Hello,

We sell floor-care appliances under our own brand and have them made under contract. Our customers have hard floors, rugs and pets, and want the floor done every day without touching dust or dirty cloths. We need a robot vacuum that also mops, with a station that charges it, empties it, washes its cloths and refills its water. We plan 30,000 a year at a middle price.

The robot should go under sofas with 90 mm free, and between chair legs 340 mm apart. It must sweep and wipe out to its own full width on at least one side, carry its wet cloths at least 7 mm above rugs, and cross door sills 12 mm high. We want at least 18 kPa of suction at the fan, and 45 minutes at full suction on one charge. Hair must come off the brush without tools.

The station stands against a wall. It may be 380 mm wide and 530 mm high, and 480 mm deep with the robot in it. It should take 2 litres of dust, 3 litres of clean water and 3 litres of dirty water; people carry the water to the sink in one hand. Robot and empty station together should weigh no more than 10 kg.

It runs on 230 V and is rated at 640 W. Our two-core cord has an IEC 60320 C17 connector, and must be able to leave low on either side. A leaking hose must not wet the mains parts.

The maker moulds plastics and assembles small appliances by hand. Moving cores make its moulds dear, so each one has to earn its place.

Regards

---

**What the brief turns into**

1. The robot gets 300 mm across and 78 mm high. I estimate it at 2.9 kg (28 N) and the empty station at 6 kg. The cases that set sizes are the robot's weight shared between tyres and pads, a 12 mm sill, 20 kPa across the bin, a clean tank with 35 N of water on its handle, and a leak above the mains parts.

**A low robot that still sees**

2. The laser scanner sits in the nose behind a 72 mm window. On the lid, at 76.2 mm, its 14.5 mm turning head would reach 90.7 mm. Even sunk until only its optics look out, it would leave the sofa about 3 mm. The price is a view of little more than 90° ahead, so the robot must turn to look round.

3. The wheels stand midway along the body, the roller just ahead of them, and the pads at the tail, where they wipe last. The robot therefore backs in, with dust port, water valve and charging contacts all at its tail.

**A station stacked upward**

4. The docking bay is at the bottom, bag and machinery in the middle, tanks on top. Tanks beside the 304 mm bay would get (380 − 304) / 2 = 38 mm each, about 32 inside. Even 480 mm long, beside the robot, they would stand 200 mm tall for three litres, as slots no hand can clean.

5. A 7° ramp raises the tail over the wash basin. Two chocks keep the wheels from rolling off the contacts.

**Sharing the weight between tyres and pads**

6. Each wheel swings on an arm that is also its gear case, with 30 mm of drop. The spring pulls about 14 N at a lever of 29 mm, against 49 mm to the tyre: 8.3 N. With 12 N the tyres would slip on a sill. More than about 9.5 N at the tyre, in a robot of 28 N, would take weight from the pads. With the centre of mass about 6 mm ahead of the wheels, two pads at 2 N need a robot of at least (16.6 × 100 + 4 × 180) / 94 = 25.3 N, or 2.6 kg.

7. A 370-size motor drives each wheel through three spur stages, 50 : 1. At 90 rpm the 66 mm tyre runs at 0.31 m/s. The ramp needs 28 N × sin 7° × 33 mm / 2 = 0.06 N m a wheel, and the push over a sill 12 N × 33 mm / 2 = 0.2; the drive is rated at 0.2, with a peak of 0.6. A 688 ball bearing carries the axle beside the wheel, a plain one its far end.

**Wiping to the edge, and lifting over rugs**

8. Two 116 mm pads turn at 170 rpm. At 2 N, with a friction of 1 and a mean radius of 39 mm, each needs 0.08 N m; the drive is rated at 0.2.

9. The pad motors also do the lifting. When one reverses, a drag ring holds the spindle back and its cross pin climbs a cam of 27 mm pitch: 107° gives 8 mm. Separate lifting motors would add 60,000 motors a year, with their leads.

10. The right gearbox swings out 47° on a 44 mm arm, which takes its pad to 151.7 mm from the centre line. Dragging the pad needs about 2 N × 44 mm = 0.09 N m. The N20 gearmotor and toothed segment are rated at 0.25.

**Sweeping, and getting the hair out**

11. The 39 mm roller rides in a frame that floats 7°, about 5 mm at the roller. It takes 0.06 N m at 1,300 rpm, or 8 W, from an 11 W motor. A square end drives it and a 623 bearing carries the other. The guard unlatches by hand and the roller tilts out.

12. The side brush reaches 156 mm from the centre line. Its drive is rated at 0.04 N m at 150 rpm. A hexagon turns the brush and two magnets hold it, since a screw would put a tool between the owner and the hair.

**Air**

13. The bought fan gives 20 kPa from 40 W. The bin's emptying flap is 2 mm rubber over a 19 × 16.5 mm window, so it bears 6.3 N. A 600 W vacuum motor in the station draws the dust through a welded U-duct into a 2.5 L bag.

**Water over mains**

14. Mains parts stand on one side of a splash wall, which also roofs them. A roof that ended 100 mm from the centre line would leave 35 mm of the power unit open to drips, so it runs on to the side wall and, beside the bag chamber, to the shell's front wall. A 2 mm foam sheet on it closes its edges against the walls, but for the last 13 mm before the water drops off. Low-voltage leads enter through a slot in its overhang, with a drip loop. The deck's 8 mm rim catches a spill and drains it to the basin. The power unit is double insulated, and the inlet has no earth pin.

15. Each tank hangs from its lid's handle, so hinge and latch share the load: the latch takes 35 × 87 / 162 = 19 N, or 21 N when full to the rim, plus its share of the tank itself. Ribs on the dirty tank's lid hold its walls out against the vacuum.

16. The robot's own tank holds 1,910 mm² × 23 mm = 44 mL. It is small, and is refilled at each visit.

**Making 30,000 a year**

- Housings, tanks and covers: injection-moulded ABS, mostly with 0.5 to 0.6° of draft. Station parts round the mains are V0 ABS; the chassis, whose bay takes the pack, is V0 PC-ABS.
- Gears: moulded acetal of module 0.6; the swing's segment is part of its PA6 case. One cluster gear serves ten places and one pinion six. Most gear cases are PA6.
- Hinge knuckles of the tanks: a fork from above beside a hook from below, so they need no side core. The sunk handle is a separate bridge for the same reason.
- Tyres and brush arms: TPE moulded over their hubs.
- Roller: sawn aluminium hexagon tube in a sawn TPE profile.
- Gaskets: die-cut foam. Tank seals, dust cuff and refill spout: moulded silicone.
- Bought: motors, fan, pumps, valves, scanner, sensors, 14.4 V 5.2 Ah pack, filter, bag, bearings, pins, magnets and screws.

**Leads and hoses**

- Robot leads plug into the four edges of one board over the battery. Those to arms, roller frame and swinging mop keep slack.
- Water runs in 3 × 2 mm silicone hose in the robot, mostly on plain nipples, and in 6 × 4 and 10 × 8 on barbs in the station.

**Assembly**

1. Build the wheel, roller, brush and mop drives as units.
2. Into the chassis: sensors, caster, tail roller, roller frame, wheels, brush and mop drives.
3. Add swing drive, air duct, contacts, fan, pump, tank, scanner and board.
4. Close with upper shell and bumper; then battery and bottom cover from below.
5. Fit roller, guard, brush, pads, bin and lid.
6. Station: start from the shell. Add nozzles from the front, and duct, vacuum motor, pumps, board and splash wall from behind; then base, rear cover and deck.
7. Add ramp, tray, bag, panel and tanks.

For service, the bag is behind a magnetic panel, pads and side brush pull off magnets, the wash tray lifts out, and the battery is under a cover with four screws, once the side brush is off.

**Check against the brief**

- Sofa, 90 mm: met, 78. Chair legs, 340 mm: met, 306 with the side tufts.
- Full width on one side: met on the right when new; brush 156 and pad 151.7, against 150. A cloth that shrinks by 3% in the wash just loses it, so the pads are cut from pre-shrunk cloth.
- Cloths over rugs, 7 mm: missed on a deep pile; they rise 8 above the wheels' plane, but wheels sink into it, and only 1 mm is to spare. The lift must grow by the sinking measured on rugs, and so must the room above the raised pads, now 1.6 mm. The pad motors stand 2 mm under the deck, so the body must grow taller too; the sofa leaves it 12.
- Sills, 12 mm: to be tested. With wheel springs of 12 N, the nose would carry about 9.4 N once the tail roller lands. On a 40° skid with a friction of 0.2 that needs 12 N of push, while 13 N on the tyres gives about 11 at a friction of 0.85. At 14 N the springs give 13 × 14 / 12 × 0.85 = 12.9 N, and the nose grows no heavier.
- Suction, 18 kPa: met at the fan, 20.
- 45 minutes: to be tested. 75 Wh over about 81 W of rated loads gives 55.
- Hair without tools: met; the roller tilts out, and the side brush pulls off its magnets.
- Station: met in width, 343 of 380, and height, 480 of 530. Docked it is 427 deep of 480, which counts only once the inlet is sunk and the station stands against the wall.
- Dust, 2 L: met, 2.5. Clean water, 3 L: met, about 4 to the rim. Dirty water, 3 L: met, the float shuts at about 3.3.
- Emptying, washing and refilling without touching dirt: to be tested, by the dust left in the bin and the dirt left in the cloths.
- One-handed carrying: to be tested at latch and hinge, with the clean tank filled to the rim, about 39 N of water.
- 10 kg: 8.9 estimated, to be weighed.
- 640 W: met if emptying and washing take turns; 600 W plus 20 W of charging.
- Cord: missed against a wall. The C18 inlet and a channel to both sides are there, but the plug's bay is only 9 mm deep, so the connector will hold the station off the wall. The inlet must be sunk by what the buyer's connector and the bend of its cord need.
- Leaks: to be tested. The mains parts reach 135 mm from the centre line, and their roof 167.
- Moving cores: kept for windows, pin holes and undercuts. Middle price: not costed; parts, moulds and their moving cores must be priced before release.

Trade-offs, and points that stay open:

- The pads leave a 2 mm strip between them, and about 37 mm when the right one is out.
- Charging at 1 A takes over five hours.
- If the robot comes out under 2.6 kg, the pads lose pressure, and ballast must make up the difference.
- A rug's fringe may pull the side brush off its magnets. Their hold must be tried on rugs, and larger ones fitted if it is too weak.
- The tyre clears its housing by 3 mm, and worn play may use 2.4 of that.
- The emptying flap, and the front panel when the dust path is blocked, need testing under full suction; if they give way, the flap needs thicker rubber and the panel deeper ribs.

**A lift too low, a plug's bay too shallow**

The model that follows has neither the higher lift for deep rugs nor the sunk inlet yet. Both hold up its release.

design.py (build123d, millimetres) builds the pieces and their assembly, and ends with product, the parts list, where each made piece names the folder of its shop programs. Its other words: bodies: what moves as one, the first standing still; joins: how the copies of a body hold; joints: a tree, each at 0 in the pose drawn; stops: copies that meet at the end of a range; couples: gears, screws, belts and cables; followers: pushed along until they touch; springs: their two ends; cables: drawn only; order: each copy with the way it comes from, and how far; show: about six seconds of the product at work; bends: pressed aside as the other moves; carries: the load of its use; yearly: how many are made in a year; spec: the ratings, loads, sizes and flows of such a product; drives: what moves each axis; tools: tool points with their payload. Part 1 of 5:

FILE: design.py
"""Robot vacuum and mop, 300 x 78, docked in its emptying and washing station."""
from math import acos, atan2, cos, degrees, dist, hypot, pi, radians, sin, tan

from build123d import *


def polar(radius, angle, origin=(0, 0)):
    return (origin[0] + radius * cos(radians(angle)), origin[1] + radius * sin(radians(angle)))


def bearing_of(a, b):
    return degrees(atan2(b[1] - a[1], b[0] - a[0]))


def both(x, y):
    """A place and its mirror image across the centre line."""
    return [(x, y), (x, -y)]


DRAFT = 0.6
WALL = 2
PILOT = {2.2: 1.85, 2.9: 2.4}  # for thread-forming screws, at the mouth
CLEAR = {2.2: 2.5, 2.9: 3.2}
BOSS = {2.2: 4.8, 2.9: 6.2}

# Robot: X forward, Y left, Z up from the plane of its wheels
RADIUS, HEIGHT = 150, 78
TILT = 7  # nose down on the ramp
BELLY, FLOOR_UNDER, FLOOR = 10.5, 20, 22
DECK_UNDER, DECK, TOP = 72, 74, 76.5
BUMPER_UNDER, SKIRT_UNDER, SKIRT_FRONT = 23.5, 26, -10
BUMP = 4  # the bumper's travel
FRONT_RADIUS = 141  # of the chassis, about a centre set back by that travel
LID_RADIUS = 135.3
WINDOW = (-36, 36, 34, 70)  # in the nose
WINDOW_X = 140.5
GRILLE = (-82, -29, 33.5, 71)
GRILLE_COLUMNS = [(-55.5, -37), (-76, -57.5)]
GRILLE_ROWS = [37 + 5.1 * k for k in range(7)]
COLUMN_ANGLES, COLUMN_R, COLUMN_D = (45, -45, 85, -85), 147.4, 4  # the bumper's screws
COLUMNS = [polar(COLUMN_R, a) for a in COLUMN_ANGLES]
BUMPER_SPRING, SPIGOT_D = (76, 94, 108, 62), 5  # from X, to X, Y, Z
BUMPER_CORNER, SKIRT_CORNER = 4, 2.5
WALL_SENSOR, WALL_WINDOW = polar(137, -60), (59, 81, 61, 68)  # looks out on the side of the brush and the swinging mop
BUMPER_FLAG_Y = 66
SHELL_POSTS = [(92, 84), (62, -78), (-18, 86), (-16, -88), (-108, 47), (-116, -52)]
SHELL_POST_TOP = 66
LID_MAGNETS = [SHELL_POSTS[k] for k in (0, 1, 4, 5)]
COVER_SCREWS = [(50, -72), (74, 87), (92, 40), (90, -22)]
COVER_REAR, CHASSIS_GATE = 41.5, (-26, 0)
WHEEL_ARCH = (-35, 117, -26.5)  # X behind the tyre, the Y of its step, and X behind the arm
BELLY_RISE, PAD_BAY_D = (-40, -88), 119  # behind the wheel the belly rises to the floor between these X; the pads are lifted into bays in it
BUTTONS = both(72, 12)

# Spur gears of every drive
MODULE, SHIFT, BACKLASH = 0.6, 0.3, 0.12
Z_PINION, Z_WHEEL, Z_OUTPUT = 12, 40, 54  # 50 : 1 in three stages
Z_ROLLER_WHEEL, Z_ROLLER_PINION, Z_ROLLER_OUTPUT = 45, 24, 42  # 6.6 : 1 in two
Z_SECTOR, Z_SWING = 60, 15
STAGE = MODULE * (Z_PINION + Z_WHEEL) / 2
LAST_STAGE = MODULE * (Z_PINION + Z_OUTPUT) / 2
TRAIN_PAIRS = [(Z_OUTPUT, Z_PINION), (Z_WHEEL, Z_PINION), (Z_WHEEL, Z_PINION)]
ROLLER_PAIRS = [(Z_ROLLER_OUTPUT, Z_ROLLER_PINION), (Z_ROLLER_WHEEL, Z_PINION)]
CASE_WALL, CASE_DEPTH = 1.6, 11  # a train's levels count from the inside of its case, toward the motor
MOTOR_FACE = CASE_DEPTH + CASE_WALL
GEAR_LEVELS = (0, 0.3, 3.3, 7.7)  # output, second gear, first gear, pinion
OUTPUT_ROOM, GEAR_ROOM = 17.2, 12.9
PIN_GRIP, PIN_SLIP = 1.97, 2.04  # the gears' 2 mm pins are pressed into the case, and locate its lid
MOTOR_D, MOTOR_HOLES = 24.4, 17  # 370 and 310 motors: 2 mm shaft, two M3 holes


def train(first, second, third, origin=(0, 0)):
    """Centres of output, second gear, first gear and motor, from the direction of each stage."""
    gear_2 = polar(LAST_STAGE, first, origin)
    gear_1 = polar(STAGE, second, gear_2)
    return [origin, gear_2, gear_1, polar(STAGE, third, gear_1)]


# Wheel modules, in X and Z
TYRE_D, RIM_D, TYRE_WIDTH, TRACK = 66, 58, 16, 215
AXLE = (0, TYRE_D / 2)
WHEEL_TRAIN = train(0, 51, 51, AXLE)
ARM_PIVOT, ARM_DROP = (49, 28), 36  # 30 mm at the wheel
ARM_FACE = TRACK / 2 + TYRE_WIDTH / 2 + 1  # Y of the motor's face
ARM_ZERO = ARM_FACE + MOTOR_FACE
ARM_END_R, ARM_WAIST = 26, ARM_FACE - 5
ARM_PIN, ARM_BORE = (4, 36), 4.1  # pressed into the housing, and borne by the chassis at its outer end
ARM_RIBS, ARM_RIB_T = ((160, 14.5), (100, 16)), 2  # direction and reach of the ribs that tie the pivot's boss to the gear case
ARM_EAR, ARM_NOSE = polar(10, ARM_RIBS[1][0], ARM_PIVOT), polar(10, 48, WHEEL_TRAIN[3])  # a screw on either side of the spring's peg hands its pull to the case
ARM_SCREWS = [polar(21.5, a, AXLE) for a in (240, 300, 150)] + [(17, 58), ARM_NOSE, ARM_EAR]
ARM_TAIL, TAIL_R, TAIL_T = 50, 18, 5.2  # direction, reach and thickness of the lug that stops the arm
ARM_PEG, HOUSING_PEG, SPRING_Y, PEG_D = (46, 58), polar(36.4, 188, AXLE), 135.1, 4  # the spring keeps a lever of 28 to 30 over the whole drop
PEG_HEAD, PEG_HEAD_REACH = (SPRING_Y + 0.6, SPRING_Y + 2), 1.6  # from Y to Y; it keeps the spring's hook on its peg
PEG_PROP = HOUSING_PEG[0] + PEG_D / 2 + 0.15  # X of the buttress that the peg's rib leans on
HOUSING_Y, HOUSING_FOOT = 94.5, 30
WELL_Y, SKIRT_T = HOUSING_Y + WALL, 1.8  # the inner side of a wheel's well leaves the tyre room for the play of its arm
HOUSING_SCREWS = [(62, 88), (-28, 91)]
DROP_SWITCH, DROP_TRAVEL = (24, 28.3), 2.5  # the motor comes down on it at 27 of the 30 mm, and leaves it 0.9 of travel
SWITCH_HOLES = [(-3.25, -1), (3.25, -1)]  # of a 12.8 mm microswitch

CASTER_X, CASTER_TRAIL, CASTER_R, CASTER_WELL, CASTER_ROOF = 105, 5, 11, 18, 30
CASTER_SKID, SKID_SLOPE = (3, 4), 40  # X, Z where the fork's skids hand a sill's edge to the wheel, 7 under its axle
STEM_D, STEM_L, STEM_FOOT, STEM_KNURL, STEM_LEAD = 3, 18, 23.5, 5.5, 0.3  # the caster's steel stem is thin and its bearing long, so that the trail can turn it
STEM_HEAD, STEM_PLAY = (5, 0.8), 0.4  # its head keeps the caster in
CASTER_COLLAR, CASTER_BOSS = CASTER_ROOF - 0.5, STEM_FOOT + STEM_L - STEM_PLAY  # Z under the thrust washer, and at the bearing's top
TAIL_ROLLER, TAIL_ROLLER_R, TAIL_SCREW = (-128, 12.5), 6.5, (-114, 0)  # X, Z; 6 clear of the floor, it carries the tail on the ramp and while the nose climbs a sill

# Roller and its floating frame, in X and Z
ROLLER, ROLLER_D = (16, 19), 39  # its blades wipe the floor
ROLLER_ENDS, CORE_FLATS, CORE_BORE = (-75, 64), 14, 11  # a hexagonal tube, which keys plugs and sleeve
SLEEVE_BORE = CORE_FLATS - 0.35  # stretched over the core
FRAME_X, FRAME_Y, FRAME_Z = (-5.8, 37.8), (-81, 68), (5.5, 41)
FRAME_PIVOT, FRAME_FLOAT, FRAME_ARM_Y = (-24, 24), 7, 45
ROLLER_TRAIN = [ROLLER, polar(MODULE * sum(ROLLER_PAIRS[0]) / 2, 108, ROLLER), polar(MODULE * sum(map(sum, ROLLER_PAIRS)) / 2, 108, ROLLER)]
ROLLER_CASE_DEPTH = 8
ROLLER_ZERO = FRAME_Y[1] + CASE_WALL + ROLLER_CASE_DEPTH
ROLLER_CASE_SCREWS = [(-8, 27.5), (34.8, 35.5)]
ROLLER_COVER_SCREWS = [(26.5, 33), (-9, 43), (-1, 24)]
SQUARE_Y, ROLLER_TILT = 70.6, 11  # the roller swings out about its square end, without tools
THROAT = (4, 24, 48)  # how far the rear wall stands back from the blades, up to this Y, and where that has run out
LEAD_IN = ((33.5, 3.5), (39.7, 9.5))  # 44 degrees: a sill lifts the frame
GUARD_LATCH_Y, GUARD_HOOK_Y, GUARD_HOOK_Z = (-58, 58), (-55, 45), 12.7
SADDLE_SCREWS = both(FRAME_PIVOT[0] + 4.6, 51.5)
OUTLET, SPOUT_X, INLET_SEAL_T = (-22, 22, 26, 39), FRAME_X[0] - THROAT[0], 7  # the seal is deep enough to follow the frame

# Side brush and mops
CASE_Z = FLOOR + 2.6
BRUSH, BRUSH_ANGLE, BRUSH_ARM, BRUSH_REACH = (90, -84), -21, 30, 72  # reaches 6 beyond the body
BRUSH_PARTING, TUFT_Z, TUFT_SLOPE, TUFT_D, TUFT_BORE, TUFT_DEPTH = 7.2, 5.7, 30, 2.6, 2.4, 4.5
TUFT_SOCKET = Pos(BRUSH_ARM, 0, TUFT_Z) * Rot(0, TUFT_SLOPE, 0)  # its X runs out along the tuft
BRUSH_TRAIN = train(58, 88, 25)
BRUSH_EARS = [(20, 3.5), (4, 47), (-19.5, -5)]
LEFT_MOP, RIGHT_MOP = both(-80, 59)
LEFT_MOP_TURN, RIGHT_MOP_TURN = 70, -32
MOP_TRAIN = train(0, -80, -80)
MOP_EARS = [(6.5, -19.3), (17.5, 15.5), (39, -18)]
PAD_D, PAD_T, MOP_LIFT, MOP_FLOAT = 116, 5, 8, 1  # a pad can sink below the wheels, so the floor takes its spring
CAM_PITCH, CAM_FOOT, CAM_RADII = 27, 17, (4.4, 6.1)
CAM_TURN, CAM_BACK = (round(travel * 360 / CAM_PITCH, 1) for travel in (MOP_LIFT, MOP_FLOAT))
CROSS_PIN = CAM_FOOT + MOP_FLOAT + 1.7
SPINDLE_D, SPINDLE_NECK, SPINDLE_FOOT, SPINDLE_SHOULDER, SPRING_SEAT = 10, 7, 8, 26, 15
MOP_BOSS, MOP_BORE, DRAG_RING = 17.6, 14.5, (-5.7, -2.6)
SWING_ARM, SWING = 44, 47  # the pad reaches past the body's side
SWING_PIVOT = polar(SWING_ARM, RIGHT_MOP_TURN, RIGHT_MOP)
SWING_WAY = 79
SWING_MOTOR = polar(MODULE * (Z_SECTOR + Z_SWING) / 2, SWING_WAY, SWING_PIVOT)
SWING_POST, SWING_TOP = (-24, -68), 35.9
SWING_SENSOR_WAY = 140
SWING_SENSOR = polar(22.5, SWING_SENSOR_WAY, RIGHT_MOP)  # sees the case when it is home
DRIPS, NIPPLE = both(-50, 48), (2.6, 1.2)  # outside and bore, for 3 x 2 silicone hose
OVERFLOW = polar(125, 124)  # the tank breathes and spills through the floor, onto the left pad

# Air, water and electrics of the robot
BIN, BIN_TOP = (-78, SPOUT_X - 5.5, -40, 40), 70
LID_CATCH = (-6, 6, BIN_TOP - 2.8, BIN_TOP - 1.4)  # a window in each end wall
DUCT_FRONT, DUCT_TOP, DUCT_SPLIT = -81, 44, -8
FILTER_WINDOW, EMPTYING_WINDOW, DUST_PORT = (-2, 31, 27, 63), (-30, -11, 28.5, 45), (-32, -11, 29.5, 42)
FLAP_T, FLAP_SEAT, FLAP_PLAY = 2, BIN[0] + 1, 0.4  # the emptying flap spans its window against the fan's full suction, on a seat sunk to this X
FILTER_RIM, FILTER_DEPTH, PLEATS = 3.2, 22, 32
FILTER_BACK, FILTER_SEAL_T = BIN[0] + 3, 2  # the seal is squeezed by 30%
DUCT_SCREWS = [(-106, -38), (-99, 41), (-137, 12)]
DUCT_FOOT, DUCT_GASKET_T = FLOOR + 1, 1.5  # the duct stands on its screw bosses, and squeezes its gasket by a third
FAN, FAN_D, FAN_Z = (-117, 14), 54, 45.5
FAN_SCREWS = [polar(31, a, FAN) for a in (101, 281)]
FAN_LUG, LUG_T = 50, 4
PUMP_SCREWS = [(-94.5, -30), (-137.5, -30)]
WATER_TANK, WATER_TANK_Z = (112, 143, 116, 148), (41, 68)  # radii, angles
WATER_TANK_SCREWS = [polar(130, 113.5), polar(132, 150.5)]
BATTERY_BAY, BATTERY_ROOF = (43.5, 83.5, -59.5, 77.5), 51
PLUG_POCKET, PLUG_ROOF, BATTERY_SOCKET = (57, 70, -70.5, -58), 30, (63.5, -65)  # the pack is plugged in here, from below
BOARD, BOARD_CORNER, BOARD_Z, BOARD_T = (24, 88, -68, 78), 3, 57, 1.6
BOARD_SCREWS = [(52, -50), (54, 54), *both(72, 32)]
SOCKETS = {  # side-entry, by the edge that they face out of and their place along it
    "rear": {"right mop": -52, "swing home": -43, "pump": -35, "battery": -22, "charge": -9.3, "dock receiver": 0.8, "fan": 13, "left mop": 24.5, "roller": 34.5},
    "front": {"cliff 4": -52, "cliff 2": -43, "nose": -34, "scanner": -24, "wall": -14.5, "cliff 1": 24, "carpet": 33, "speaker": 41.5, "cliff 3": 50, "left bump": 59},
    "left": {"left drop": 60, "left wheel": 74},
    "right": {"right wheel": 38, "right drop": 51, "swing": 61, "right bump": 71.5, "brush": 80}}
SOCKET_Z = BOARD_Z + BOARD_T + 2.6
KEY_TOP, KEY_TRAVEL = BOARD_Z + BOARD_T + 5, 0.3
SCANNER, SCANNER_Z = (112, 0), 43
SCANNER_SCREWS = both(103, 23)
NOSE_SENSOR, NOSE_SENSOR_Z = (130, 0), 33
CLIFFS = [(130, 8.5), (130, -8.5), (128, 60), (128, -60)]  # radius, angle
CARPET_SENSOR, SPEAKER = (117, 34), (103, 56)
CONTACTS, CONTACT_X, CONTACT_TOP = both(-134, 42), -143.5, 39
REAR_FITTINGS_Z, REFILL_Y = 35, 22

# Station: x to the rear from the front edge of its side walls
DOCK_X = -79  # the wheels' line
DOCK_Z = CASTER_R * (1 - cos(radians(TILT))) + (CASTER_X - CASTER_TRAIL) * sin(radians(TILT))
ROBOT = Pos(DOCK_X, 0, DOCK_Z) * Rot(0, -TILT, 0) * Rot(0, 0, 180)
SHELL_WALL = 3
HALF = 170
HALF_REAR = HALF + 1.4
FRONT, SIDE_END, REAR = -42, 157, 189
FOOT, BASE_TOP, LINTEL, SHELL_TOP, SEAM, LID_SEAM, STATION_TOP = 2, 4.5, 106.5, 303.5, 304, 446, 480
FRONT_R, REAR_R, LID_R = 11, 28, 19
BACK = 78  # inside of the back walls of bay and bag chamber
MOUNT = BACK + SHELL_WALL
BAY, CHAMBER = (152, 112), (-100, 100, 130, 280)
FINGER_NOTCH = (-9, 178)
SHELL_GATE, TANK_GATE = (0, 118), (80, 90)  # stubs that take the sprues
CORD_CHANNEL = (180, 8.5, 25)
CORD_TABS, CORD_TAB = ((137, 18), (121, 19.5)), (10, 2.4)  # y and tip of the lower and of the upper tab, at either end; their width and thickness
RAMP_FRONT, RAMP_R, TREAD = -140, 20, 0.8
BASIN, BASIN_WALL = (-64, 72, -123, 123), 2.4
BASIN_RIM, TRAY_UNDER, TRAY_TOP = 3, -6, -4  # levels of the docked robot, whose pads lie at 0
SUMP, DRAIN, LEVEL_SENSOR = (60, 0), (0, 16), (-19, 10.5)  # x, y; then y, z in the basin's back wall
RAMP_PEGS, RAMP_SLOT = both(-20, 140), 1  # the ramp's slots run this far to either side: the pegs hold it fore and aft, and the base's tongue centres it
FEET = both(154.5, 150) + both(14, 150)
FOOT_RIB_END, FOOT_RIB_TOP = FEET[0][0] + 1.5, 45  # the bay's side walls run on as ribs, and stand on the base over the rear feet
GUIDE_Z, GUIDE_D = 57, 18
GUIDES = both(9, 130)
BASE_SCREWS = both(MOUNT + 3, 100) + [(MOUNT + 3, -30)] + both(CORD_CHANNEL[0] - 6, 60)
DECK_SCREWS = both(6, 140) + [(6, 0)]
FASCIA_SCREWS = both(-35.5, 120) + [(-35.5, 0)]
COVER_POSTS, COVER_POST_END = [(88, 270), (-88, 270), (140, 102), (-140, 102)], 135  # y, z
PANEL_MAGNETS = [(y, z) for y in (-135, 135) for z in (140, 270)]
MAGNET_FACE = -2.45
DUST_Y, DUST_Z = 21.5, (69, 250)
DUST_BORE = (22, 16)
VACUUM, VACUUM_D, VACUUM_L = (-55, 185), 92, 86
VACUUM_SCREWS = [polar(58, a, VACUUM) for a in (90, 235, 305)]
NOZZLES = [(59, 41), (-59, 41), (0, 41)]  # two wash the pads, one drains the deck
JET_TIP, REFILL_TIP = 12.6, 5.5  # from the back wall
SPOUT_R, SPOUT_DEPTH, FUNNEL = 3.5, 1.9, (9.6, 30)  # the refill spout's ball and how deep it sits; the valve's mouth and half angle
REAR_FITTINGS = [ROBOT * Pos(-0.1 - (RADIUS**2 - max(y - 6.5, 0) ** 2) ** 0.5, y, REAR_FITTINGS_Z) * Rot(0, -90, 0) for y in (0, REFILL_Y)]
SPOUT_BALL = (REAR_FITTINGS[1] * Pos(0, 0, 0.6 - SPOUT_DEPTH)).position
REFILL_NOZZLE = (SPOUT_BALL.Y, SPOUT_BALL.Z)
SPLASH_WALL = [(-167, 272), (-50, 251), (1, 234), (1, 122), (-33, 108), (-33, 74), (-72, 52), (-72, BASE_TOP + 0.3)]
SPLASH_SCREWS, LEAD_SLOT = [(-24, 252), (-24, 92), (-63, 20)], (-16, 115)
BEACON, DRYERS = (0, 65), [(-108, 40), (108, 40)]  # a fan behind each pad
LEAF_Z = 97
POWER_UNIT, WATER_PUMP, AIR_PUMP, DIVERTER, VACUUM_SWITCH = (-92, 84), (102, 104), (102, 75), (50, 22), (72, 248)
UNIT_HOLES, UNIT_X, FLANGE_T = 52, MOUNT + 7, 3.2
POWER_HOLES = 78
CONTROL_BOARD, CONTROL_CORNER = (46, 100, 142, 232), 2
CONTROL_SCREWS = [(y, z) for y in (50, 96) for z in (146, 228)]
CONTROL_SOCKETS = {"leaves": (58, 154), "diverter": (68, 154), "air pump": (78, 154), "water pump": (88, 154), "power": (60, 168), "dryer": (74, 168), "beacon": (88, 168),
                   "dirty tank": (61, 225), "clean tank": (73, 225), "vacuum switch": (84, 225), "basin": (53, 206)}
INLET = (-100, 21.5)
DECK_RIM = 8  # holds half a litre
TANK_FRONT, TANK_IN, TANK_FLOOR = -29.5, 14, SEAM + DECK_RIM + 1
HINGE = (5, LID_SEAM + 5.5)  # y, z
KNUCKLE, KNUCKLES = 4.2, (TANK_FRONT + 6, REAR - 14.2)  # width of each fork and hook, and where they begin
HANDLE_WELL, HANDLE, HANDLE_UNDER, HANDLE_FLOOR = (35, 125, 57, 127), (21, 139, 81, 103), 472, 451  # sunk into each lid
HANDLE_SCREWS = [(28, 92), (132, 92)]
LATCH_X, LATCH_Z, RECESS_X, RECESS_Z, RECESS_DEPTH = (48.5, 97.5), (411.5, 458), (47, 99), 394.5, 6
RECESS_WALL = 2
LATCH_GRIP = (59, 87, 421.3, 426.7)
LATCH_MIDDLE, LATCH_T, RECESS_Y = sum(LATCH_X) / 2, 2.2, HALF_REAR - RECESS_DEPTH
LATCH_PIVOT, LATCH_BACK, LATCH_TOP_GAP = (166.9, 450), 164.4, 1  # y, z of its pins; y of the lid's wall behind it
LATCH_EAR, LUG_WIDTH, LUG_PLAY = (13.5, 18.5), 3, 0.3  # from the latch's middle; each ear stands between two lugs of the lid
CATCH_Z, CATCH_BEAD = 432, 0.2
FASCIA_TOP = 461
LID_UNDER, SEAL_ROOT = LID_SEAM + 0.8, LID_SEAM - 1.5
LID_RIBS = {  # inside the dirty tank's rim they hold its walls out against the vacuum; the way that they point, and their places on its walls
    90: [(x, TANK_IN) for x in (25, 80, 135)],
    -90: [(25, HALF_REAR), (LATCH_MIDDLE, RECESS_Y + SHELL_WALL - RECESS_WALL), (135, HALF_REAR)],
    **{way: [(x, y) for y in (65, 120)] for way, x in ((0, TANK_FRONT), (180, REAR))}}
RIB_T, RIB_DEPTH, RIB_PLAY, RIB_TIP, RIB_LEAD = 1.6, 9, 0.4, LID_SEAM - 9, (2, 4)  # the lead-in is this wide and high
TANK_R, BRIM_WALL, BRIM_STEP = 7, 2, 1.7
BRIM_FOOT, BRIM_LEAN, BRIM_NOSE, BRIM_CORNER = -32.5, 17.5, 3, (155.5, 19)  # its front leans forward from this x, and curves back from this y on this radius
CREASE = [(-24.5, 454, 60), (-28.2, 472, 14), (-36, 479.2)]  # x, z, radius: where the brim meets the lid
CLEAN_PORTS, DIRTY_PORTS, SPILL_PORT = [(150, 50)], [(117.5, 34), (155, 34)], (170, 0)  # the dirty tank's are for air and for water
STANDPIPES = (LID_SEAM - 31, LID_SEAM - 5)  # the float on the air pipe shuts at 3.3 L, 18 below the mouth of the water pipe
TANK_MAGNET = (94, 50)
SMALL_TAIL, LARGE_TAIL = (4.8, 2.8), (8.6, 6.2)  # outside and bore, for 6 x 4 and 10 x 8 silicone hose
PORT_SEAL, PORT_SEAT = (19, 12.4), SEAM - 2.2


# Sketches and features that the pieces share
PLANES = {"X": Plane.YZ, "Y": Plane.XZ, "Z": Plane.XY}


def disc(d, at=(0, 0)):
    return Face(Wire.make_circle(d / 2, Plane((*at, 0))))


def discs(d, places):
    return [disc(d, at) for at in places]


def outline(*corners):
    """A polygon through (x, y), or (x, y, radius) where the corner is rounded."""
    points, runs = [Vector(c[0], c[1]) for c in corners], []
    for k, (here, corner) in enumerate(zip(points, corners)):
        radius = corner[2] if len(corner) > 2 else 0
        back, on = (points[k - 1] - here).normalized(), (points[(k + 1) % len(points)] - here).normalized()
        half = radians(back.get_angle(on)) / 2
        reach = radius / tan(half)
        runs.append([here + back * reach, here + (back + on).normalized() * (radius / sin(half) - radius), here + on * reach] if radius else [here])
    edges = []
    for run, after in zip(runs, runs[1:] + runs[:1]):
        if len(run) == 3:
            edges.append(Edge.make_three_point_arc(*run))
        if (run[-1] - after[0]).length > 1e-6:
            edges.append(Edge.make_line(run[-1], after[0]))
    face = Face(Wire(edges))
    return face if face.normal_at().Z > 0 else -face


def rect(x0, x1, y0, y1, radius=0, grow=0):
    x0, x1, y0, y1 = min(x0, x1) - grow, max(x0, x1) + grow, min(y0, y1) - grow, max(y0, y1) + grow
    return outline((x0, y0, radius), (x1, y0, radius), (x1, y1, radius), (x0, y1, radius))


def centred(at, width, height, radius=0):
    return rect(at[0] - width / 2, at[0] + width / 2, at[1] - height / 2, at[1] + height / 2, radius)


def hull(*circles):
    """A belt round circles (centre, radius), taken anticlockwise."""
    sides = [bearing_of(a, b) - degrees(acos((ra - rb) / dist(a, b))) for (a, ra), (b, rb) in zip(circles, circles[1:] + circles[:1])]
    edges = []
    for k, (at, radius) in enumerate(circles):
        start, sweep, (after, after_radius) = sides[k - 1], (sides[k] - sides[k - 1]) % 360, circles[(k + 1) % len(circles)]
        edges.append(Edge.make_three_point_arc(*(polar(radius, start + sweep * t, at) for t in (0, 0.5, 1))))
        edges.append(Edge.make_line(polar(radius, sides[k], at), polar(after_radius, sides[k], after)))
    return Face(Wire(edges))


def sector(r0, r1, a0, a1, at=(0, 0)):
    inner, outer = ([polar(r, a, at) for a in (a0, (a0 + a1) / 2, a1)] for r in (r0, r1))
    return Face(Wire([Edge.make_three_point_arc(*outer), Edge.make_line(outer[2], inner[2]), Edge.make_three_point_arc(*inner[::-1]), Edge.make_line(inner[0], outer[0])]))


def hexagon_corners(flats):
    return [polar(flats / 2 / cos(pi / 6), 30 + 60 * k) for k in range(6)]


def hexagon(flats):
    return outline(*hexagon_corners(flats))


def turned(sketch, angle, at=(0, 0)):
    return Pos(*at) * Rot(0, 0, angle) * sketch


def teeth(count, shift=0):
    """Involute spur teeth, 20 degrees, one of them centred on +X."""
    pitch = MODULE * count / 2
    base, root, tip = pitch * cos(radians(20)), pitch + MODULE * (shift - 1.25), pitch + MODULE * (shift + 1)
    involute = lambda r: tan(acos(min(base / r, 1))) - acos(min(base / r, 1))
    half = lambda r: degrees((MODULE * (pi / 2 + 2 * shift * tan(radians(20))) - BACKLASH / 2) / (2 * pitch) + involute(pitch) - involute(r))
    low = max(base, root) if base > root + 0.1 else root
    flank, edges = (low, (low + tip) / 2, tip), []
    for k in range(count):
        at = 360 * k / count
        up, down = [polar(r, at - half(r)) for r in flank], [polar(r, at + half(r)) for r in flank[::-1]]
        edges += [Edge.make_three_point_arc(*up), Edge.make_line(up[2], down[0]), Edge.make_three_point_arc(*down)]
        gap = [down[2], polar(root, at + half(low)), polar(root, at + 360 / count - half(low)), polar(low, at + 360 / count - half(low))]
        edges += [Edge.make_line(a, b) for a, b in zip(gap, gap[1:]) if dist(a, b) > 1e-6]
    return Face(Wire(edges))


def prism(sketch, start, end, draft=DRAFT, axis="Z"):
    """Extrusions along an axis, true to the sketch at start and narrower toward end; a negative draft widens them."""
    way = -1 if axis == "Y" else 1
    plane = PLANES[axis].offset(way * start)
    run, solids = plane.z_dir * way * (end - start), []
    for face in [f for part in (sketch if isinstance(sketch, list) else [sketch]) for f in part.faces()]:
        solid = Solid.extrude(plane * face, run)
        sides = [f for f in solid.faces() if abs(f.normal_at().dot(plane.z_dir)) < 0.5]
        solids.append(solid.draft(sides, Plane(plane.origin, z_dir=run.normalized()), draft) if draft else solid)
    return solids


def pad(sketch, start, end, draft=DRAFT, axis="Z"):
    add(prism(sketch, start, end, draft, axis))


def pocket(sketch, start, end, draft=DRAFT, axis="Z"):
    add(prism(sketch, start, end, draft, axis), mode=Mode.SUBTRACT)


def trim(sketch, start, end, draft=0, axis="Z"):
    add(prism(sketch, start, end, draft, axis), mode=Mode.INTERSECT)


def spun(*profile):
    """A profile of (radius, height) revolved about Z."""
    return Solid.revolve(Plane.XZ * outline(*profile), 360, Axis.Z)


def pilots(places, mouth, bottom, screw=2.9, axis="Z"):
    """Pilot holes with a lead-in."""
    pocket(discs(PILOT[screw], places), mouth, bottom, 0.51, axis)
    pocket(discs(screw + 0.1, places), mouth, mouth + (0.4 if bottom > mouth else -0.4), 35, axis)


def bosses(places, root, top, screw=2.9, axis="Z"):
    """Screw bosses, cored down to the wall they stand on."""
    pad(discs(BOSS[screw], places), top, root, -DRAFT, axis)
    pilots(places, top, root, screw, axis)


def posts(places, back, root, top, axis="Z"):
    """Tall screw posts, cored out from the back of their wall."""
    way = 1 if top > root else -1
    pad(discs(6.8, places), top, root, -DRAFT, axis)
    pocket(discs(4.6, places), back, top - 11 * way, DRAFT, axis)
    pilots(places, top, top - 9.5 * way, 2.9, axis)


def wells(places, mouth, end, screw=2.9, wall=1.6, axis="Z"):
    """Sunk seats for screw heads."""
    way, bore = 1 if end > mouth else -1, 2 * screw + 1
    pad(discs(bore + 2 * wall, places), end, mouth + way, -DRAFT, axis)
    pocket(discs(bore, places), end - way * WALL, mouth - way, -DRAFT, axis)
    pocket(discs(CLEAR[screw], places), end, end - way * WALL, 0, axis)


def hose_tail(outside, bore, length, barb=0.4):
    """Along Z from its root, with a barb near its tip."""
    r = outside / 2
    return spun((bore / 2, 0), (r + 0.05, 0), (r, length - 3.4), (r + barb, length - 3), (r - 0.2, length), (bore / 2 + 0.01 * length, length))


def motor_holes(centres):
    """The motor's two screws, square to its first stage."""
    return [polar(MOTOR_HOLES / 2, bearing_of(centres[-2], centres[-1]) + a, centres[-1]) for a in (90, -90)]


def placed(points, angle, origin):
    return [polar(hypot(*p), bearing_of((0, 0), p) + angle, origin) for p in points]


# Gears and flat gearboxes
def make_pinion():
    with BuildPart() as part:
        pad(teeth(Z_PINION, SHIFT), 0, 3.2, 0)
        pocket(disc(1.95), 0, 3.2, 0)  # pressed on the motor's shaft
        pocket(disc(2.4), 3.2, 2.9, 35)
    return part.part


def make_cluster_gear(wheel=Z_WHEEL, pinion=Z_PINION, pinion_shift=SHIFT):
    with BuildPart() as part:
        pad(teeth(pinion, pinion_shift), 0, 4.6, 0)
        pad(teeth(wheel, -SHIFT), 4.6, 7.2, 0)
        pocket(disc(MODULE * wheel - 6) - disc(6), 7.2, 6.3, 3)
        if pinion > 20:
            pocket(disc(MODULE * pinion - 5) - disc(5), 0, 4.2, 1)
        pocket(disc(2.15), 0, 7.2, 0)
    return part.part


def make_roller_cluster_gear():
    return make_cluster_gear(Z_ROLLER_WHEEL, Z_ROLLER_PINION, 0)


def output_wheel(count, shift, hub):
    pad(teeth(count, shift), 0.5, 4.5, 0)
    pocket(disc(MODULE * count - 6) - disc(hub), 4.5, 2.6, 3)


def make_axle_gear():
    with BuildPart() as part:
        output_wheel(Z_OUTPUT, -SHIFT, 9.8)
        pad(disc(9.8), 2, 12)
        pad(disc(8), 12, 17, 0)  # seat of the 688 bearing
        pad(hexagon(6), 17, 24.8)
        pad(disc(7.8), 0.5, -1.4, 0)
        pocket(disc(4.6), -1.4, 12)
        pilots([(0, 0)], 24.8, 13.5)
    return part.part


def make_roller_gear():
    with BuildPart() as part:
        output_wheel(Z_ROLLER_OUTPUT, 0, 11)
        pad(disc(11), 2, ROLLER_CASE_DEPTH + CASE_WALL + 0.4)
        pad(disc(5.8), 0.5, -1.4, 0)
        pocket(centred((0, 0), 5.9, 5.9, 0.5), ROLLER_ZERO - SQUARE_Y + 0.7, 3)  # for the roller's square end
        pocket(centred((0, 0), 5.9, 5.9, 0.5), ROLLER_ZERO - SQUARE_Y + 0.7, ROLLER_CASE_DEPTH + CASE_WALL + 0.4, -15)  # flared, so that it can tilt
        pocket(disc(2.6), -1.4, 1.2, 0)
    return part.part


def make_brush_gear():
    with BuildPart() as part:
        output_wheel(Z_OUTPUT, -SHIFT, 12.4)
        pad(disc(12.4), 2, CASE_DEPTH - 0.2)
        pad(disc(10.4), CASE_DEPTH - 0.2, MOTOR_FACE, 0)
        pad(disc(9), 0.5, -12)
        pad(hexagon(6), -12, -16)
        pocket(disc(7.6), MOTOR_FACE, 3)
        pocket(disc(5), 3, -12)
        pocket(disc(3.95), -16, -14, 0)  # the magnet is pressed in
    return part.part


def cam_ramp():
    """One helical ramp, on which an end of the spindle's cross pin climbs."""
    start, sweep = -CAM_BACK - 17, CAM_BACK + CAM_TURN + 34
    path = Edge.make_helix(CAM_PITCH, CAM_PITCH * sweep / 360, sum(CAM_RADII) / 2)
    ramp = Solid.sweep(Plane.XZ * rect(CAM_RADII[0] - 0.2, CAM_RADII[1] + 0.2, -14, 0), path, is_frenet=True)
    return Pos(0, 0, CROSS_PIN - 1.45 + CAM_PITCH * start / 360) * Rot(0, 0, start) * ramp


def make_left_cam_gear():
    with BuildPart() as cam:
        with PolarLocations(0, 2):
            add(cam_ramp())
        pad([sector(4, 6.6, a + CAM_TURN + 12.8, a + 167.2 - CAM_BACK) for a in (0, 180)], CAM_FOOT - 2, CROSS_PIN + MOP_LIFT + 1.5, 0.51)  # dogs that drive the pin
        trim(disc(2 * CAM_RADII[1]) - disc(2 * CAM_RADII[0]), CAM_FOOT - 1.5, 40, 0.51)
    with BuildPart() as part:
        output_wheel(Z_OUTPUT, -SHIFT, 14.4)
        pad(disc(14.4), 2, CASE_DEPTH - 0.2)
        pad(disc(MOP_BORE - 0.3), 0.5, DRAG_RING[1] + 0.3)
        pad(disc(13.4), CASE_DEPTH - 0.2, CAM_FOOT - 0.3)
        add(cam.part)
        pocket(disc(SPINDLE_D + 0.2), DRAG_RING[1] + 0.3, SPRING_SEAT)
        pocket(disc(SPINDLE_NECK + 0.2), SPRING_SEAT, CAM_FOOT, 0)
    return part.part


def make_right_cam_gear():
    return mirror(make_left_cam_gear(), Plane.XZ)


def make_mop_spindle():
    foot, shoulder = SPINDLE_FOOT - CASE_Z, SPINDLE_SHOULDER - CASE_Z
    with BuildPart() as part:
        pad(disc(SPINDLE_D), foot, shoulder)  # thicker in the drag ring as it rises
        pad(disc(SPINDLE_NECK), shoulder, CROSS_PIN + 3)
        pocket(hexagon(6.3), foot, shoulder - 4)
        pocket(disc(4.1), shoulder - 4, shoulder - 2, 0)  # for the magnet
        pocket(disc(2.2), CROSS_PIN + 3, shoulder + 1, 0.51)
        pocket(disc(1.95, (0, CROSS_PIN)), -SPINDLE_NECK, SPINDLE_NECK, 0, "X")
    return part.part


def make_drag_ring():
    """A split collar, keyed in the case. Its wire spring squeezes it on the spindle: about 40 N mm of drag, of which the lift needs 26."""
    low, high = DRAG_RING
    with BuildPart() as part:
        pad(disc(11.8), high, low, 0)
        pad(disc(MOP_BORE - 0.5), high, high - 1, 0)
        pocket([disc(9.7), rect(0, 10, -1.2, 1.2)], high, low, 0)
    return part.part


def make_mop_holder():
    with BuildPart() as part:
        pad(disc(PAD_D - 6), PAD_T, PAD_T + 1.8)
        pad([turned(rect(4, PAD_D / 2 - 8, -0.6, 0.6), 60 * k) for k in range(6)], PAD_T + 1.8, SPINDLE_FOOT)
        pad(disc(SPINDLE_D + 1), PAD_T + 1.8, SPINDLE_FOOT)
        pad(hexagon(6), SPINDLE_FOOT, SPINDLE_SHOULDER - 5.9)
        pilots([(0, 0)], SPINDLE_SHOULDER - 5.9, SPINDLE_FOOT + 2, 2.2)
        pocket(disc(3), PAD_T, SPINDLE_FOOT + 0.5, 1)
        pocket([turned(sector(20, 42, 12, 48), 60 * k) for k in range(6)], PAD_T, PAD_T + 1.8, 0)  # water reaches the pad here
    return part.part


def make_mop_pad():
    with BuildPart() as part:
        pad(disc(PAD_D) - disc(20), 0, PAD_T, 0)
    return part.part


def case_room(centres, grow=0):
    output, gear_2, gear_1, motor = centres
    bent = abs(bearing_of(gear_2, gear_1) - bearing_of(gear_1, motor)) > 1
    return disc(2 * (OUTPUT_ROOM + grow), output) + hull(*((c, GEAR_ROOM + grow) for c in (gear_2, motor, gear_1)[: 2 + bent]))


def flat_case(centres, ears):
    """Tray of a flat gearbox: walls, screw ears that are its feet too, and seats for the gear pins."""
    pad(case_room(centres, 1.5), CASE_DEPTH, -CASE_WALL)
    pad(discs(5.4, ears), CASE_DEPTH, FLOOR - CASE_Z)
    pocket(case_room(centres), CASE_DEPTH, 0)
    pad(discs(5, centres[1:3]), -CASE_WALL, FLOOR - CASE_Z, 3)
    pad(disc(5, centres[1]), 0, GEAR_LEVELS[1] - 0.1, 0)
    pad(disc(5, centres[2]), 0, GEAR_LEVELS[2] - 0.1, 1)
    pad(disc(16.4), 0, 0.4, 0)
    pocket(discs(PIN_GRIP, centres[1:3]), GEAR_LEVELS[2], -CASE_WALL, 0)
    pilots(ears, CASE_DEPTH, FLOOR - CASE_Z, 2.2)


def flat_lid(centres, ears, bore):
    pad(case_room(centres, 1.5) + discs(5.4, ears), CASE_DEPTH, MOTOR_FACE)
    pad(discs(5, centres[1:3]), MOTOR_FACE, MOTOR_FACE + 1, 3)
    pad(disc(5.2, centres[1]), CASE_DEPTH, GEAR_LEVELS[1] + 7.4, 1)
    pad(disc(5, centres[2]), CASE_DEPTH, GEAR_LEVELS[2] + 7.4, 0)
    pocket(discs(PIN_SLIP, centres[1:3]), 0, MOTOR_FACE, 0)
    pocket([disc(bore), disc(6.6, centres[3]), *discs(3.2, motor_holes(centres)), *discs(CLEAR[2.2], ears)], CASE_DEPTH, MOTOR_FACE, 0)


def make_mop_case():
    with BuildPart() as part:
        flat_case(MOP_TRAIN, MOP_EARS)
        pad(disc(MOP_BOSS), -CASE_WALL, -7)
        pocket(disc(MOP_BORE), 0.4, DRAG_RING[0] - 0.1)
        pad(rect(5.4, MOP_BORE / 2 + 0.5, -1, 1), DRAG_RING[0] - 0.1, DRAG_RING[1])  # key in the split of the drag ring
        pocket(disc(SPINDLE_D + 0.4), DRAG_RING[0] - 0.1, -7, 0)
    return part.part


def swing_web():
    """The arm to the pivot, with its toothed segment."""
    pivot = (SWING_ARM, 0)
    segment = turned(teeth(Z_SECTOR) & sector(2, 30, -SWING - 14, 15), SWING_WAY - RIGHT_MOP_TURN, pivot)
    return hull((pivot, 5.6), (MOP_TRAIN[1], 9)) + segment - case_room(MOP_TRAIN, 0.7)


def make_swing_case():
    pivot = (SWING_ARM, 0)
    with BuildPart() as part:
        add(make_mop_case())
        pad(swing_web(), -1.2, 1.4, 0)
        pad(rect(MOP_TRAIN[1][0] + GEAR_ROOM + 0.8, SWING_ARM, -0.8, 0.8), 1.4, CASE_DEPTH - 1)
        pad(swing_web() & case_room(MOP_TRAIN, 1.9), 1.4, CASE_DEPTH)
        pad(disc(10.6, pivot), 1.4, CASE_DEPTH)
        pad(disc(10, pivot), 1.4, FLOOR - CASE_Z + 0.1, 3)
        pocket(disc(7.3, pivot), FLOOR - CASE_Z, CASE_DEPTH)
    return part.part


def make_mop_case_lid():
    with BuildPart() as part:
        flat_lid(MOP_TRAIN, MOP_EARS, 13.7)
    return part.part


def make_brush_case():
    with BuildPart() as part:
        flat_case(BRUSH_TRAIN, BRUSH_EARS)
        pad(disc(12.6), -CASE_WALL, -6)
        pocket(disc(9.2), 0.4, -6)
    return part.part


def make_brush_case_lid():
    with BuildPart() as part:
        flat_lid(BRUSH_TRAIN, BRUSH_EARS, 10.6)
    return part.part


def make_swing_pinion():
    with BuildPart() as part:
        pad(teeth(Z_SWING), 0, 5, 0)
        pad(disc(5.6), 5, 11)
        pocket(disc(2.94) & rect(-2, 2, -2, 0.97), 11, 2, 0)  # D shaft of the N20 gearmotor
    return part.part


def make_swing_bracket():
    with BuildPart() as part:
        pad(hull((SWING_PIVOT, 5.3), (SWING_POST, 4), (SWING_MOTOR, 8)), SWING_TOP, SWING_TOP + WALL)
        pocket([*discs(CLEAR[2.9], (SWING_PIVOT, SWING_POST)), disc(4.2, SWING_MOTOR), *discs(1.8, [polar(4.5, a, SWING_MOTOR) for a in (0, 180)])], SWING_TOP, SWING_TOP + WALL, 0)
    return part.part


def make_brush_hub():
    """The stiff core, with a key for each rubber arm."""
    level, top = BRUSH_PARTING, CASE_Z - 12
    with BuildPart() as part:
        for end in (top, 5):
            pad(disc(10.6), level, end)
        for end in (level + 1.3, level - 0.5):
            pad([turned(rect(4, 14, -1.3, 1.3, 0.6), 120 * k) for k in range(3)], level, end, 3)
        pocket(hexagon(6.15), top, CASE_Z - 16)
        pocket(disc(4.1), CASE_Z - 16, CASE_Z - 18, 0)  # for the magnet that holds it to the gear's
    return part.part


def brush_star():
    """The room that the rubber and the hub's keys share."""
    plan, level = outline((6, -3.4), (BRUSH_ARM, -2.5, 1), (BRUSH_ARM, 2.5, 1), (6, 3.4)), BRUSH_PARTING
    with BuildPart() as arm:
        pad(plan, level, 10.5, 4)
        pad(plan, level, 2, 4)
        trim(outline((0, 5.3), (25, 5.3, 4), (BRUSH_ARM + 1, 2.7), (BRUSH_ARM + 1, 7.6), (26.5, 10, 3), (20, 9.5), (0, 9.5)), -4, 4, 0, "Y")  # droops with its tuft
    with BuildPart() as part:
        pad(disc(17), level, 9.8, 8)
        pad(disc(17), level, 5, 15)
        with PolarLocations(0, 3):
            add(arm.part)
        pocket(disc(9), 5, 9.8, 0)
    return part.part


def make_brush_arms():
    """Three rubber arms, moulded over the hub; they give way with their tufts."""
    with BuildPart() as part:
        add(brush_star())
        add(make_brush_hub(), mode=Mode.SUBTRACT)
        with PolarLocations(0, 3):
            add(TUFT_SOCKET * prism(disc(TUFT_BORE), 1.5, -TUFT_DEPTH, 0, "X")[0], mode=Mode.SUBTRACT)
    return part.part


# Wheel modules
def arm_room(grow=0):
    return hull((AXLE, ARM_END_R - 1.5 + grow), (WHEEL_TRAIN[1], GEAR_ROOM + grow), (WHEEL_TRAIN[3], GEAR_ROOM + grow))


def arm_tail(inner, outer, grow=0):
    return turned(rect(inner, outer, -TAIL_T / 2 - grow, TAIL_T / 2 + grow), ARM_TAIL, ARM_PIVOT)

def make_left_arm_case():
    y = lambda level: ARM_ZERO - level
    _, gear_2, gear_1, motor = WHEEL_TRAIN
    with BuildPart() as part:
        pad(arm_room(1.5), ARM_FACE, ARM_ZERO, axis="Y")
        pad(hull((ARM_PIVOT, 4.6), (motor, 10), (gear_2, 10)), ARM_FACE, ARM_FACE + 3, axis="Y")
        pocket(arm_room(-0.15), y(CASE_DEPTH), ARM_ZERO, -DRAFT, "Y")
        pad(disc(9.2, ARM_PIVOT), ARM_FACE, ARM_FACE + 5.5, axis="Y")
        pad(disc(9.2, ARM_PIVOT) + arm_tail(3, TAIL_R + 0.2), ARM_FACE, HOUSING_Y + 5, axis="Y")
        pad([turned(rect(3, reach, -ARM_RIB_T / 2, ARM_RIB_T / 2), a, ARM_PIVOT) for a, reach in ARM_RIBS], ARM_FACE, HOUSING_Y + 6, axis="Y")
        pad(arm_tail(5.6, TAIL_R, -0.17), HOUSING_Y + 5, HOUSING_Y, axis="Y")
        for end in (HOUSING_Y, ARM_ZERO):
            pocket(disc(ARM_BORE, ARM_PIVOT), ARM_WAIST, end, -0.51, "Y")
        pad(disc(20, AXLE), ARM_FACE, y(18.5), axis="Y")
        pocket(disc(16.02, AXLE), y(CASE_DEPTH), y(17), 0.51, "Y")  # seat of the 688 bearing
        pocket(disc(14, AXLE), y(17), y(18.5), 3, "Y")
        pad(discs(5, (gear_2, gear_1)), ARM_FACE, ARM_FACE - 0.7, 3, "Y")
        pad(disc(5.2, gear_2), y(CASE_DEPTH), y(GEAR_LEVELS[1] + 7.4), 1, "Y")
        pad(disc(5, gear_1), y(CASE_DEPTH), y(GEAR_LEVELS[2] + 7.4), 0, "Y")
        pocket(discs(PIN_GRIP, (gear_2, gear_1)), ARM_ZERO, ARM_FACE + 0.1, 0, "Y")
        pocket([disc(6.6, motor), *discs(3.2, motor_holes(WHEEL_TRAIN))], ARM_FACE, y(CASE_DEPTH), 0, "Y")
        pad([turned(rect(21.5, ARM_END_R - 1, -2.3, 2.3), bearing_of(AXLE, p), AXLE) for p in ARM_SCREWS[:3]], y(1.2), y(CASE_DEPTH), -DRAFT, "Y")
        ties = ((ARM_NOSE, bearing_of(motor, ARM_NOSE), 3.5), (ARM_EAR, bearing_of(gear_1, motor) + 90, 4.6))
        pad([turned(rect(0, reach, -2.3, 2.3), a, p) for p, a, reach in ties], y(1.2), y(CASE_DEPTH), -DRAFT, "Y")
        bosses(ARM_SCREWS, y(CASE_DEPTH), y(1.2), 2.2, "Y")
    return part.part


def peg_head(peg, way):
    """On the side of the peg where the spring's hook bears."""
    return prism(hull((peg, PEG_D / 2), ((peg[0] + way * PEG_HEAD_REACH, peg[1]), PEG_D / 2 - 0.1)), *PEG_HEAD, 0, "Y")


def make_left_arm_cover():
    y = lambda level: ARM_ZERO - level
    _, gear_2, gear_1, _ = WHEEL_TRAIN
    with BuildPart() as part:
        pad([arm_room(1.4), hull((ARM_EAR, 3.8), (gear_1, 12))], ARM_ZERO, y(-CASE_WALL), axis="Y")
        pad([*discs(5, (gear_2, gear_1)), disc(11, AXLE)], y(-CASE_WALL), y(-2.6), 3, "Y")
        pad([disc(5, gear_2)], ARM_ZERO, y(GEAR_LEVELS[1] - 0.1), 0, "Y")
        pad(disc(5, gear_1), ARM_ZERO, y(GEAR_LEVELS[2] - 0.1), 1, "Y")
        pad(disc(11, AXLE), ARM_ZERO, y(0.3), 0, "Y")
        pad(disc(PEG_D, ARM_PEG), PEG_HEAD[0], y(-CASE_WALL), -DRAFT, "Y")
        add(peg_head(ARM_PEG, 1))
        pad([disc(6.6, p) & arm_room(-0.3) for p in ARM_SCREWS[:-1]] + [disc(6.6, ARM_EAR)], ARM_ZERO, y(1.2), 0, "Y")
        pocket(discs(4.6, ARM_SCREWS), y(-CASE_WALL), y(-0.1), 0, "Y")
        pocket(discs(CLEAR[2.2], ARM_SCREWS), y(-0.1), y(1.2), 0, "Y")
        pocket(discs(PIN_SLIP, (gear_2, gear_1)), y(GEAR_LEVELS[2]), y(-CASE_WALL), 0, "Y")
        pocket(disc(8, AXLE), y(0.3), y(-CASE_WALL), 0, "Y")
    return part.part


def make_left_wheel_housing():
    inside = TYRE_D / 2 + 2.3
    with BuildPart() as part:
        plate = (disc(2 * inside + 4.6, AXLE) & rect(-50, 2, FLOOR, 80)) + outline((0, FLOOR), (69, FLOOR), (69, 36), (62, 43), (43, 40), (34, 31.5, 4), (14, 31.5, 6), (8, 42, 6), (8, 62), (2, 70.4), (0, 70.4)) + disc(PEG_D + 1.2, HOUSING_PEG)
        pad(plate, HOUSING_Y, HOUSING_Y + WALL, axis="Y")
        fender = sector(inside, inside + 2.2, 88, 196, AXLE) + disc(PEG_D + 1, HOUSING_PEG)
        pad(fender, HOUSING_Y + WALL, ARM_ZERO + 2, axis="Y")
        pad(disc(PEG_D, HOUSING_PEG), PEG_HEAD[0], ARM_ZERO + 2, -DRAFT, "Y")
        add(peg_head(HOUSING_PEG, -1))
        pocket([turned(rect(0, 24, 0.18 - TAIL_T / 2, TAIL_T / 2 - 0.18), ARM_TAIL + a, ARM_PIVOT) for a in (0, ARM_DROP)] + [sector(1, 24, ARM_TAIL, ARM_TAIL + ARM_DROP, ARM_PIVOT)], HOUSING_Y, HOUSING_Y + WALL, 0, "Y")  # its two edges stop the arm
        pad(disc(9.4, ARM_PIVOT), HOUSING_Y, HOUSING_Y + 4.8, axis="Y")
        pad(disc(9.4, ARM_PIVOT), HOUSING_Y, HOUSING_Y - 6, axis="Y")
        for end in (HOUSING_Y + 4.8, HOUSING_Y - 6):
            pocket(disc(3.92, ARM_PIVOT), HOUSING_Y, end, -0.51, "Y")  # takes the knurled end of the arm's pin
        for x, y in HOUSING_SCREWS:
            pad(rect(x - 5, x + 5, HOUSING_FOOT - 0.05, HOUSING_FOOT + 2.55), HOUSING_Y, y - 4, axis="Y")
            pocket(hull(((x, y), 1.6), ((x, y - 5), 1.75)), HOUSING_FOOT - 1, HOUSING_FOOT + 4, 0)
        pad([Pos(*DROP_SWITCH) * disc(2.1, p) for p in SWITCH_HOLES], HOUSING_Y, HOUSING_Y - 5.5, 0, "Y")  # the drop switch is pressed on these
    return part.part


def make_right_arm_case():
    return mirror(make_left_arm_case(), Plane.XZ)


def make_right_arm_cover():
    return mirror(make_left_arm_cover(), Plane.XZ)


def make_right_wheel_housing():
    return mirror(make_left_wheel_housing(), Plane.XZ)


def make_wheel_hub():
    """Dished toward the gear case, whose bearing boss it shrouds against hair."""
    web = TYRE_WIDTH - 4.6
    with BuildPart() as part:
        pad(disc(RIM_D), web + 2, 0)
        pad(disc(RIM_D), web + 2, TYRE_WIDTH)
        pocket(disc(RIM_D - 4), 0, web)
        pocket(disc(RIM_D - 4), TYRE_WIDTH, web + 2)
        pad(disc(24.4) - disc(21.4), web, 2)
        pad([turned(rect(11.6, RIM_D / 2 - 1.5, -0.8, 0.8), 60 * k) for k in range(6)], web, 3)
        pad(disc(10.3), web, 3.4)
        pocket(hexagon(6.15), 3.4, web)
        pocket(disc(CLEAR[2.9]), web, web + 2, 0)
    return part.part


def make_tyre():
    blocks = 24
    with BuildPart() as part:
        for end, turn in ((0, 0), (TYRE_WIDTH, 180 / blocks)):
            tread = disc(TYRE_D - 3.4) + [sector(TYRE_D / 2 - 2.5, TYRE_D / 2, a - 5, a + 5) for a in (turn + 360 * k / blocks for k in range(blocks))]
            pad(tread, TYRE_WIDTH / 2, end)
        pocket(disc(RIM_D), TYRE_WIDTH - 2.6, 0)
        pocket(disc(RIM_D), TYRE_WIDTH - 2.6, TYRE_WIDTH)
    return part.part


def on_skid(z):
    return (CASTER_SKID[0] + (z - CASTER_SKID[1]) / tan(radians(SKID_SLOPE)), z)


def fork_notches():
    """Behind for the wheel; in front a slope that rides up a sill."""
    return prism(rect(-20, -10, -6.3, 6.3), 8, 19.5) + prism(outline(on_skid(8), (20, 8), (20, on_skid(18)[1]), on_skid(18)), -20, 20, 0, "Y")


def make_caster_fork():
    """About the swivel axis; the axle's holes are cored from the sides."""
    with BuildPart() as part:
        add(spun((0, 8), (17, 8), (16.8, 20), (11, CASTER_ROOF - 2), (3.8, CASTER_ROOF - 2), (3.7, CASTER_COLLAR - 0.4), (2.3, CASTER_COLLAR), (0, CASTER_COLLAR)))
        hollow = spun((0, 8), (15.2, 8), (15, 19.3), (10.2, CASTER_ROOF - 4), (0, CASTER_ROOF - 4))
        cheeks = prism([rect(-20, 20, s * 6.2, s * 8.6) for s in (1, -1)], CASTER_ROOF, 0)
        add(hollow.cut(*cheeks), mode=Mode.SUBTRACT)
        pad(disc(8), CASTER_ROOF - 4, STEM_FOOT - 0.8, 15)
        skid = prism(outline((-2, 8), (1, CASTER_SKID[1], 1), (*CASTER_SKID, 2), on_skid(8)), -20, 20, 0, "Y")[0]
        add([cheek & skid for cheek in cheeks])
        add(fork_notches(), mode=Mode.SUBTRACT)
        pocket(disc(2.45, (-CASTER_TRAIL, CASTER_R)), -20, 20, 0, "Y")
        pocket(disc(STEM_D - 0.1), CASTER_COLLAR, STEM_FOOT, 0)
    return part.part


def make_caster_stem():
    """Its knurled foot is pressed home in the fork."""
    with BuildPart() as part:
        pad(disc(STEM_D), 0, STEM_L, 0)
        chamfer(part.edges().group_by(Axis.Z)[0], STEM_LEAD)
        pad(disc(STEM_HEAD[0]), STEM_L, STEM_L + STEM_HEAD[1], 0)
    return part.part


def make_caster_wheel():
    with BuildPart() as part:
        add(spun((1.35, -6), (3.2, -6), (3.3, -1), (7.7, -1), (7.9, -5.5), (9.4, -5.5), (CASTER_R, -1.5, 4), (CASTER_R, 0), (CASTER_R, 1.5, 4), (9.4, 5.5), (7.9, 5.5), (7.7, 1), (3.3, 1), (3.2, 6), (1.35, 6)))
    return part.part


def make_tail_fork():
    """Its cheeks slope at 30 degrees, and slide over a sill."""
    (x, z), under, front = TAIL_ROLLER, FLOOR_UNDER - WALL, TAIL_SCREW[0] + 5.5
    with BuildPart() as part:
        pad(outline((x - 8, FLOOR_UNDER), (x - 4, z - 4.5, 3), (x + 2.5, z - 4.5, 3), (front - 0.1, under - 0.3), (front, FLOOR_UNDER)), -9, 9, 0, "Y")
        trim(rect(x - 10, front + 5, -8, 8), FLOOR_UNDER, 0, DRAFT)
        pocket(rect(x - 10, front + 5, -5.3, 5.3), under, 0, -DRAFT)
        pocket([disc(CLEAR[2.9], TAIL_SCREW), rect(x - 4.5, x + 4.5, -5.3, 5.3)], under, FLOOR_UNDER, 0)
        pocket(disc(2.45, TAIL_ROLLER), -9, 9, 0, "Y")
    return part.part


def make_tail_roller():
    r = TAIL_ROLLER_R
    with BuildPart() as part:
        add(spun((1.35, -5), (2.8, -5), (2.9, -1), (r - 1.9, -1), (r - 1.8, -4.6), (r - 0.3, -4.6), (r, 0), (r - 0.3, 4.6), (r - 1.8, 4.6), (r - 1.9, 1), (2.9, 1), (2.8, 5), (1.35, 5)))
    return part.part


# Main roller
def tunnel_section(inset=0):
    (x0, x1), (low, top), middle = FRAME_X, FRAME_Z, FRAME_PIVOT[1]
    (foot, _), (_, nose) = LEAD_IN
    mouth = [(x0 + inset - 0.25, low - inset), (x1 - inset + 0.25, low - inset)] if inset else [(x0 + 0.25, low), (foot - WALL, low), (foot - WALL + nose - low, nose), (x1 - 0.2, nose)]
    return outline(*mouth, (x1 - inset, middle), (x1 - inset - 0.2, top - inset, 16.7 - inset), (x0 + inset + 0.2, top - inset, 16.7 - inset), (x0 + inset, middle))


def throat_plan(inset=0):
    """A funnel behind the roller, from the floor up to the outlet."""
    _, half, end = THROAT
    rear, wall = SPOUT_X + inset, FRAME_X[0] + inset
    return outline((rear, inset - half - 2), (wall, -end), (0, -end), (0, end), (wall, end), (rear, half + 2 - inset))


def roller_outlet():
    return prism(rect(*OUTLET, 2, -0.2), ROLLER[0] - 4, -60, -DRAFT, "X")[0]


def bearing_notch():
    return prism(rect(ROLLER[0] - 7.3, ROLLER[0] + 7.3, FRAME_Y[0] - 1, FRAME_Y[0] + 3), FRAME_Z[0], ROLLER[1] + 7.1)[0]
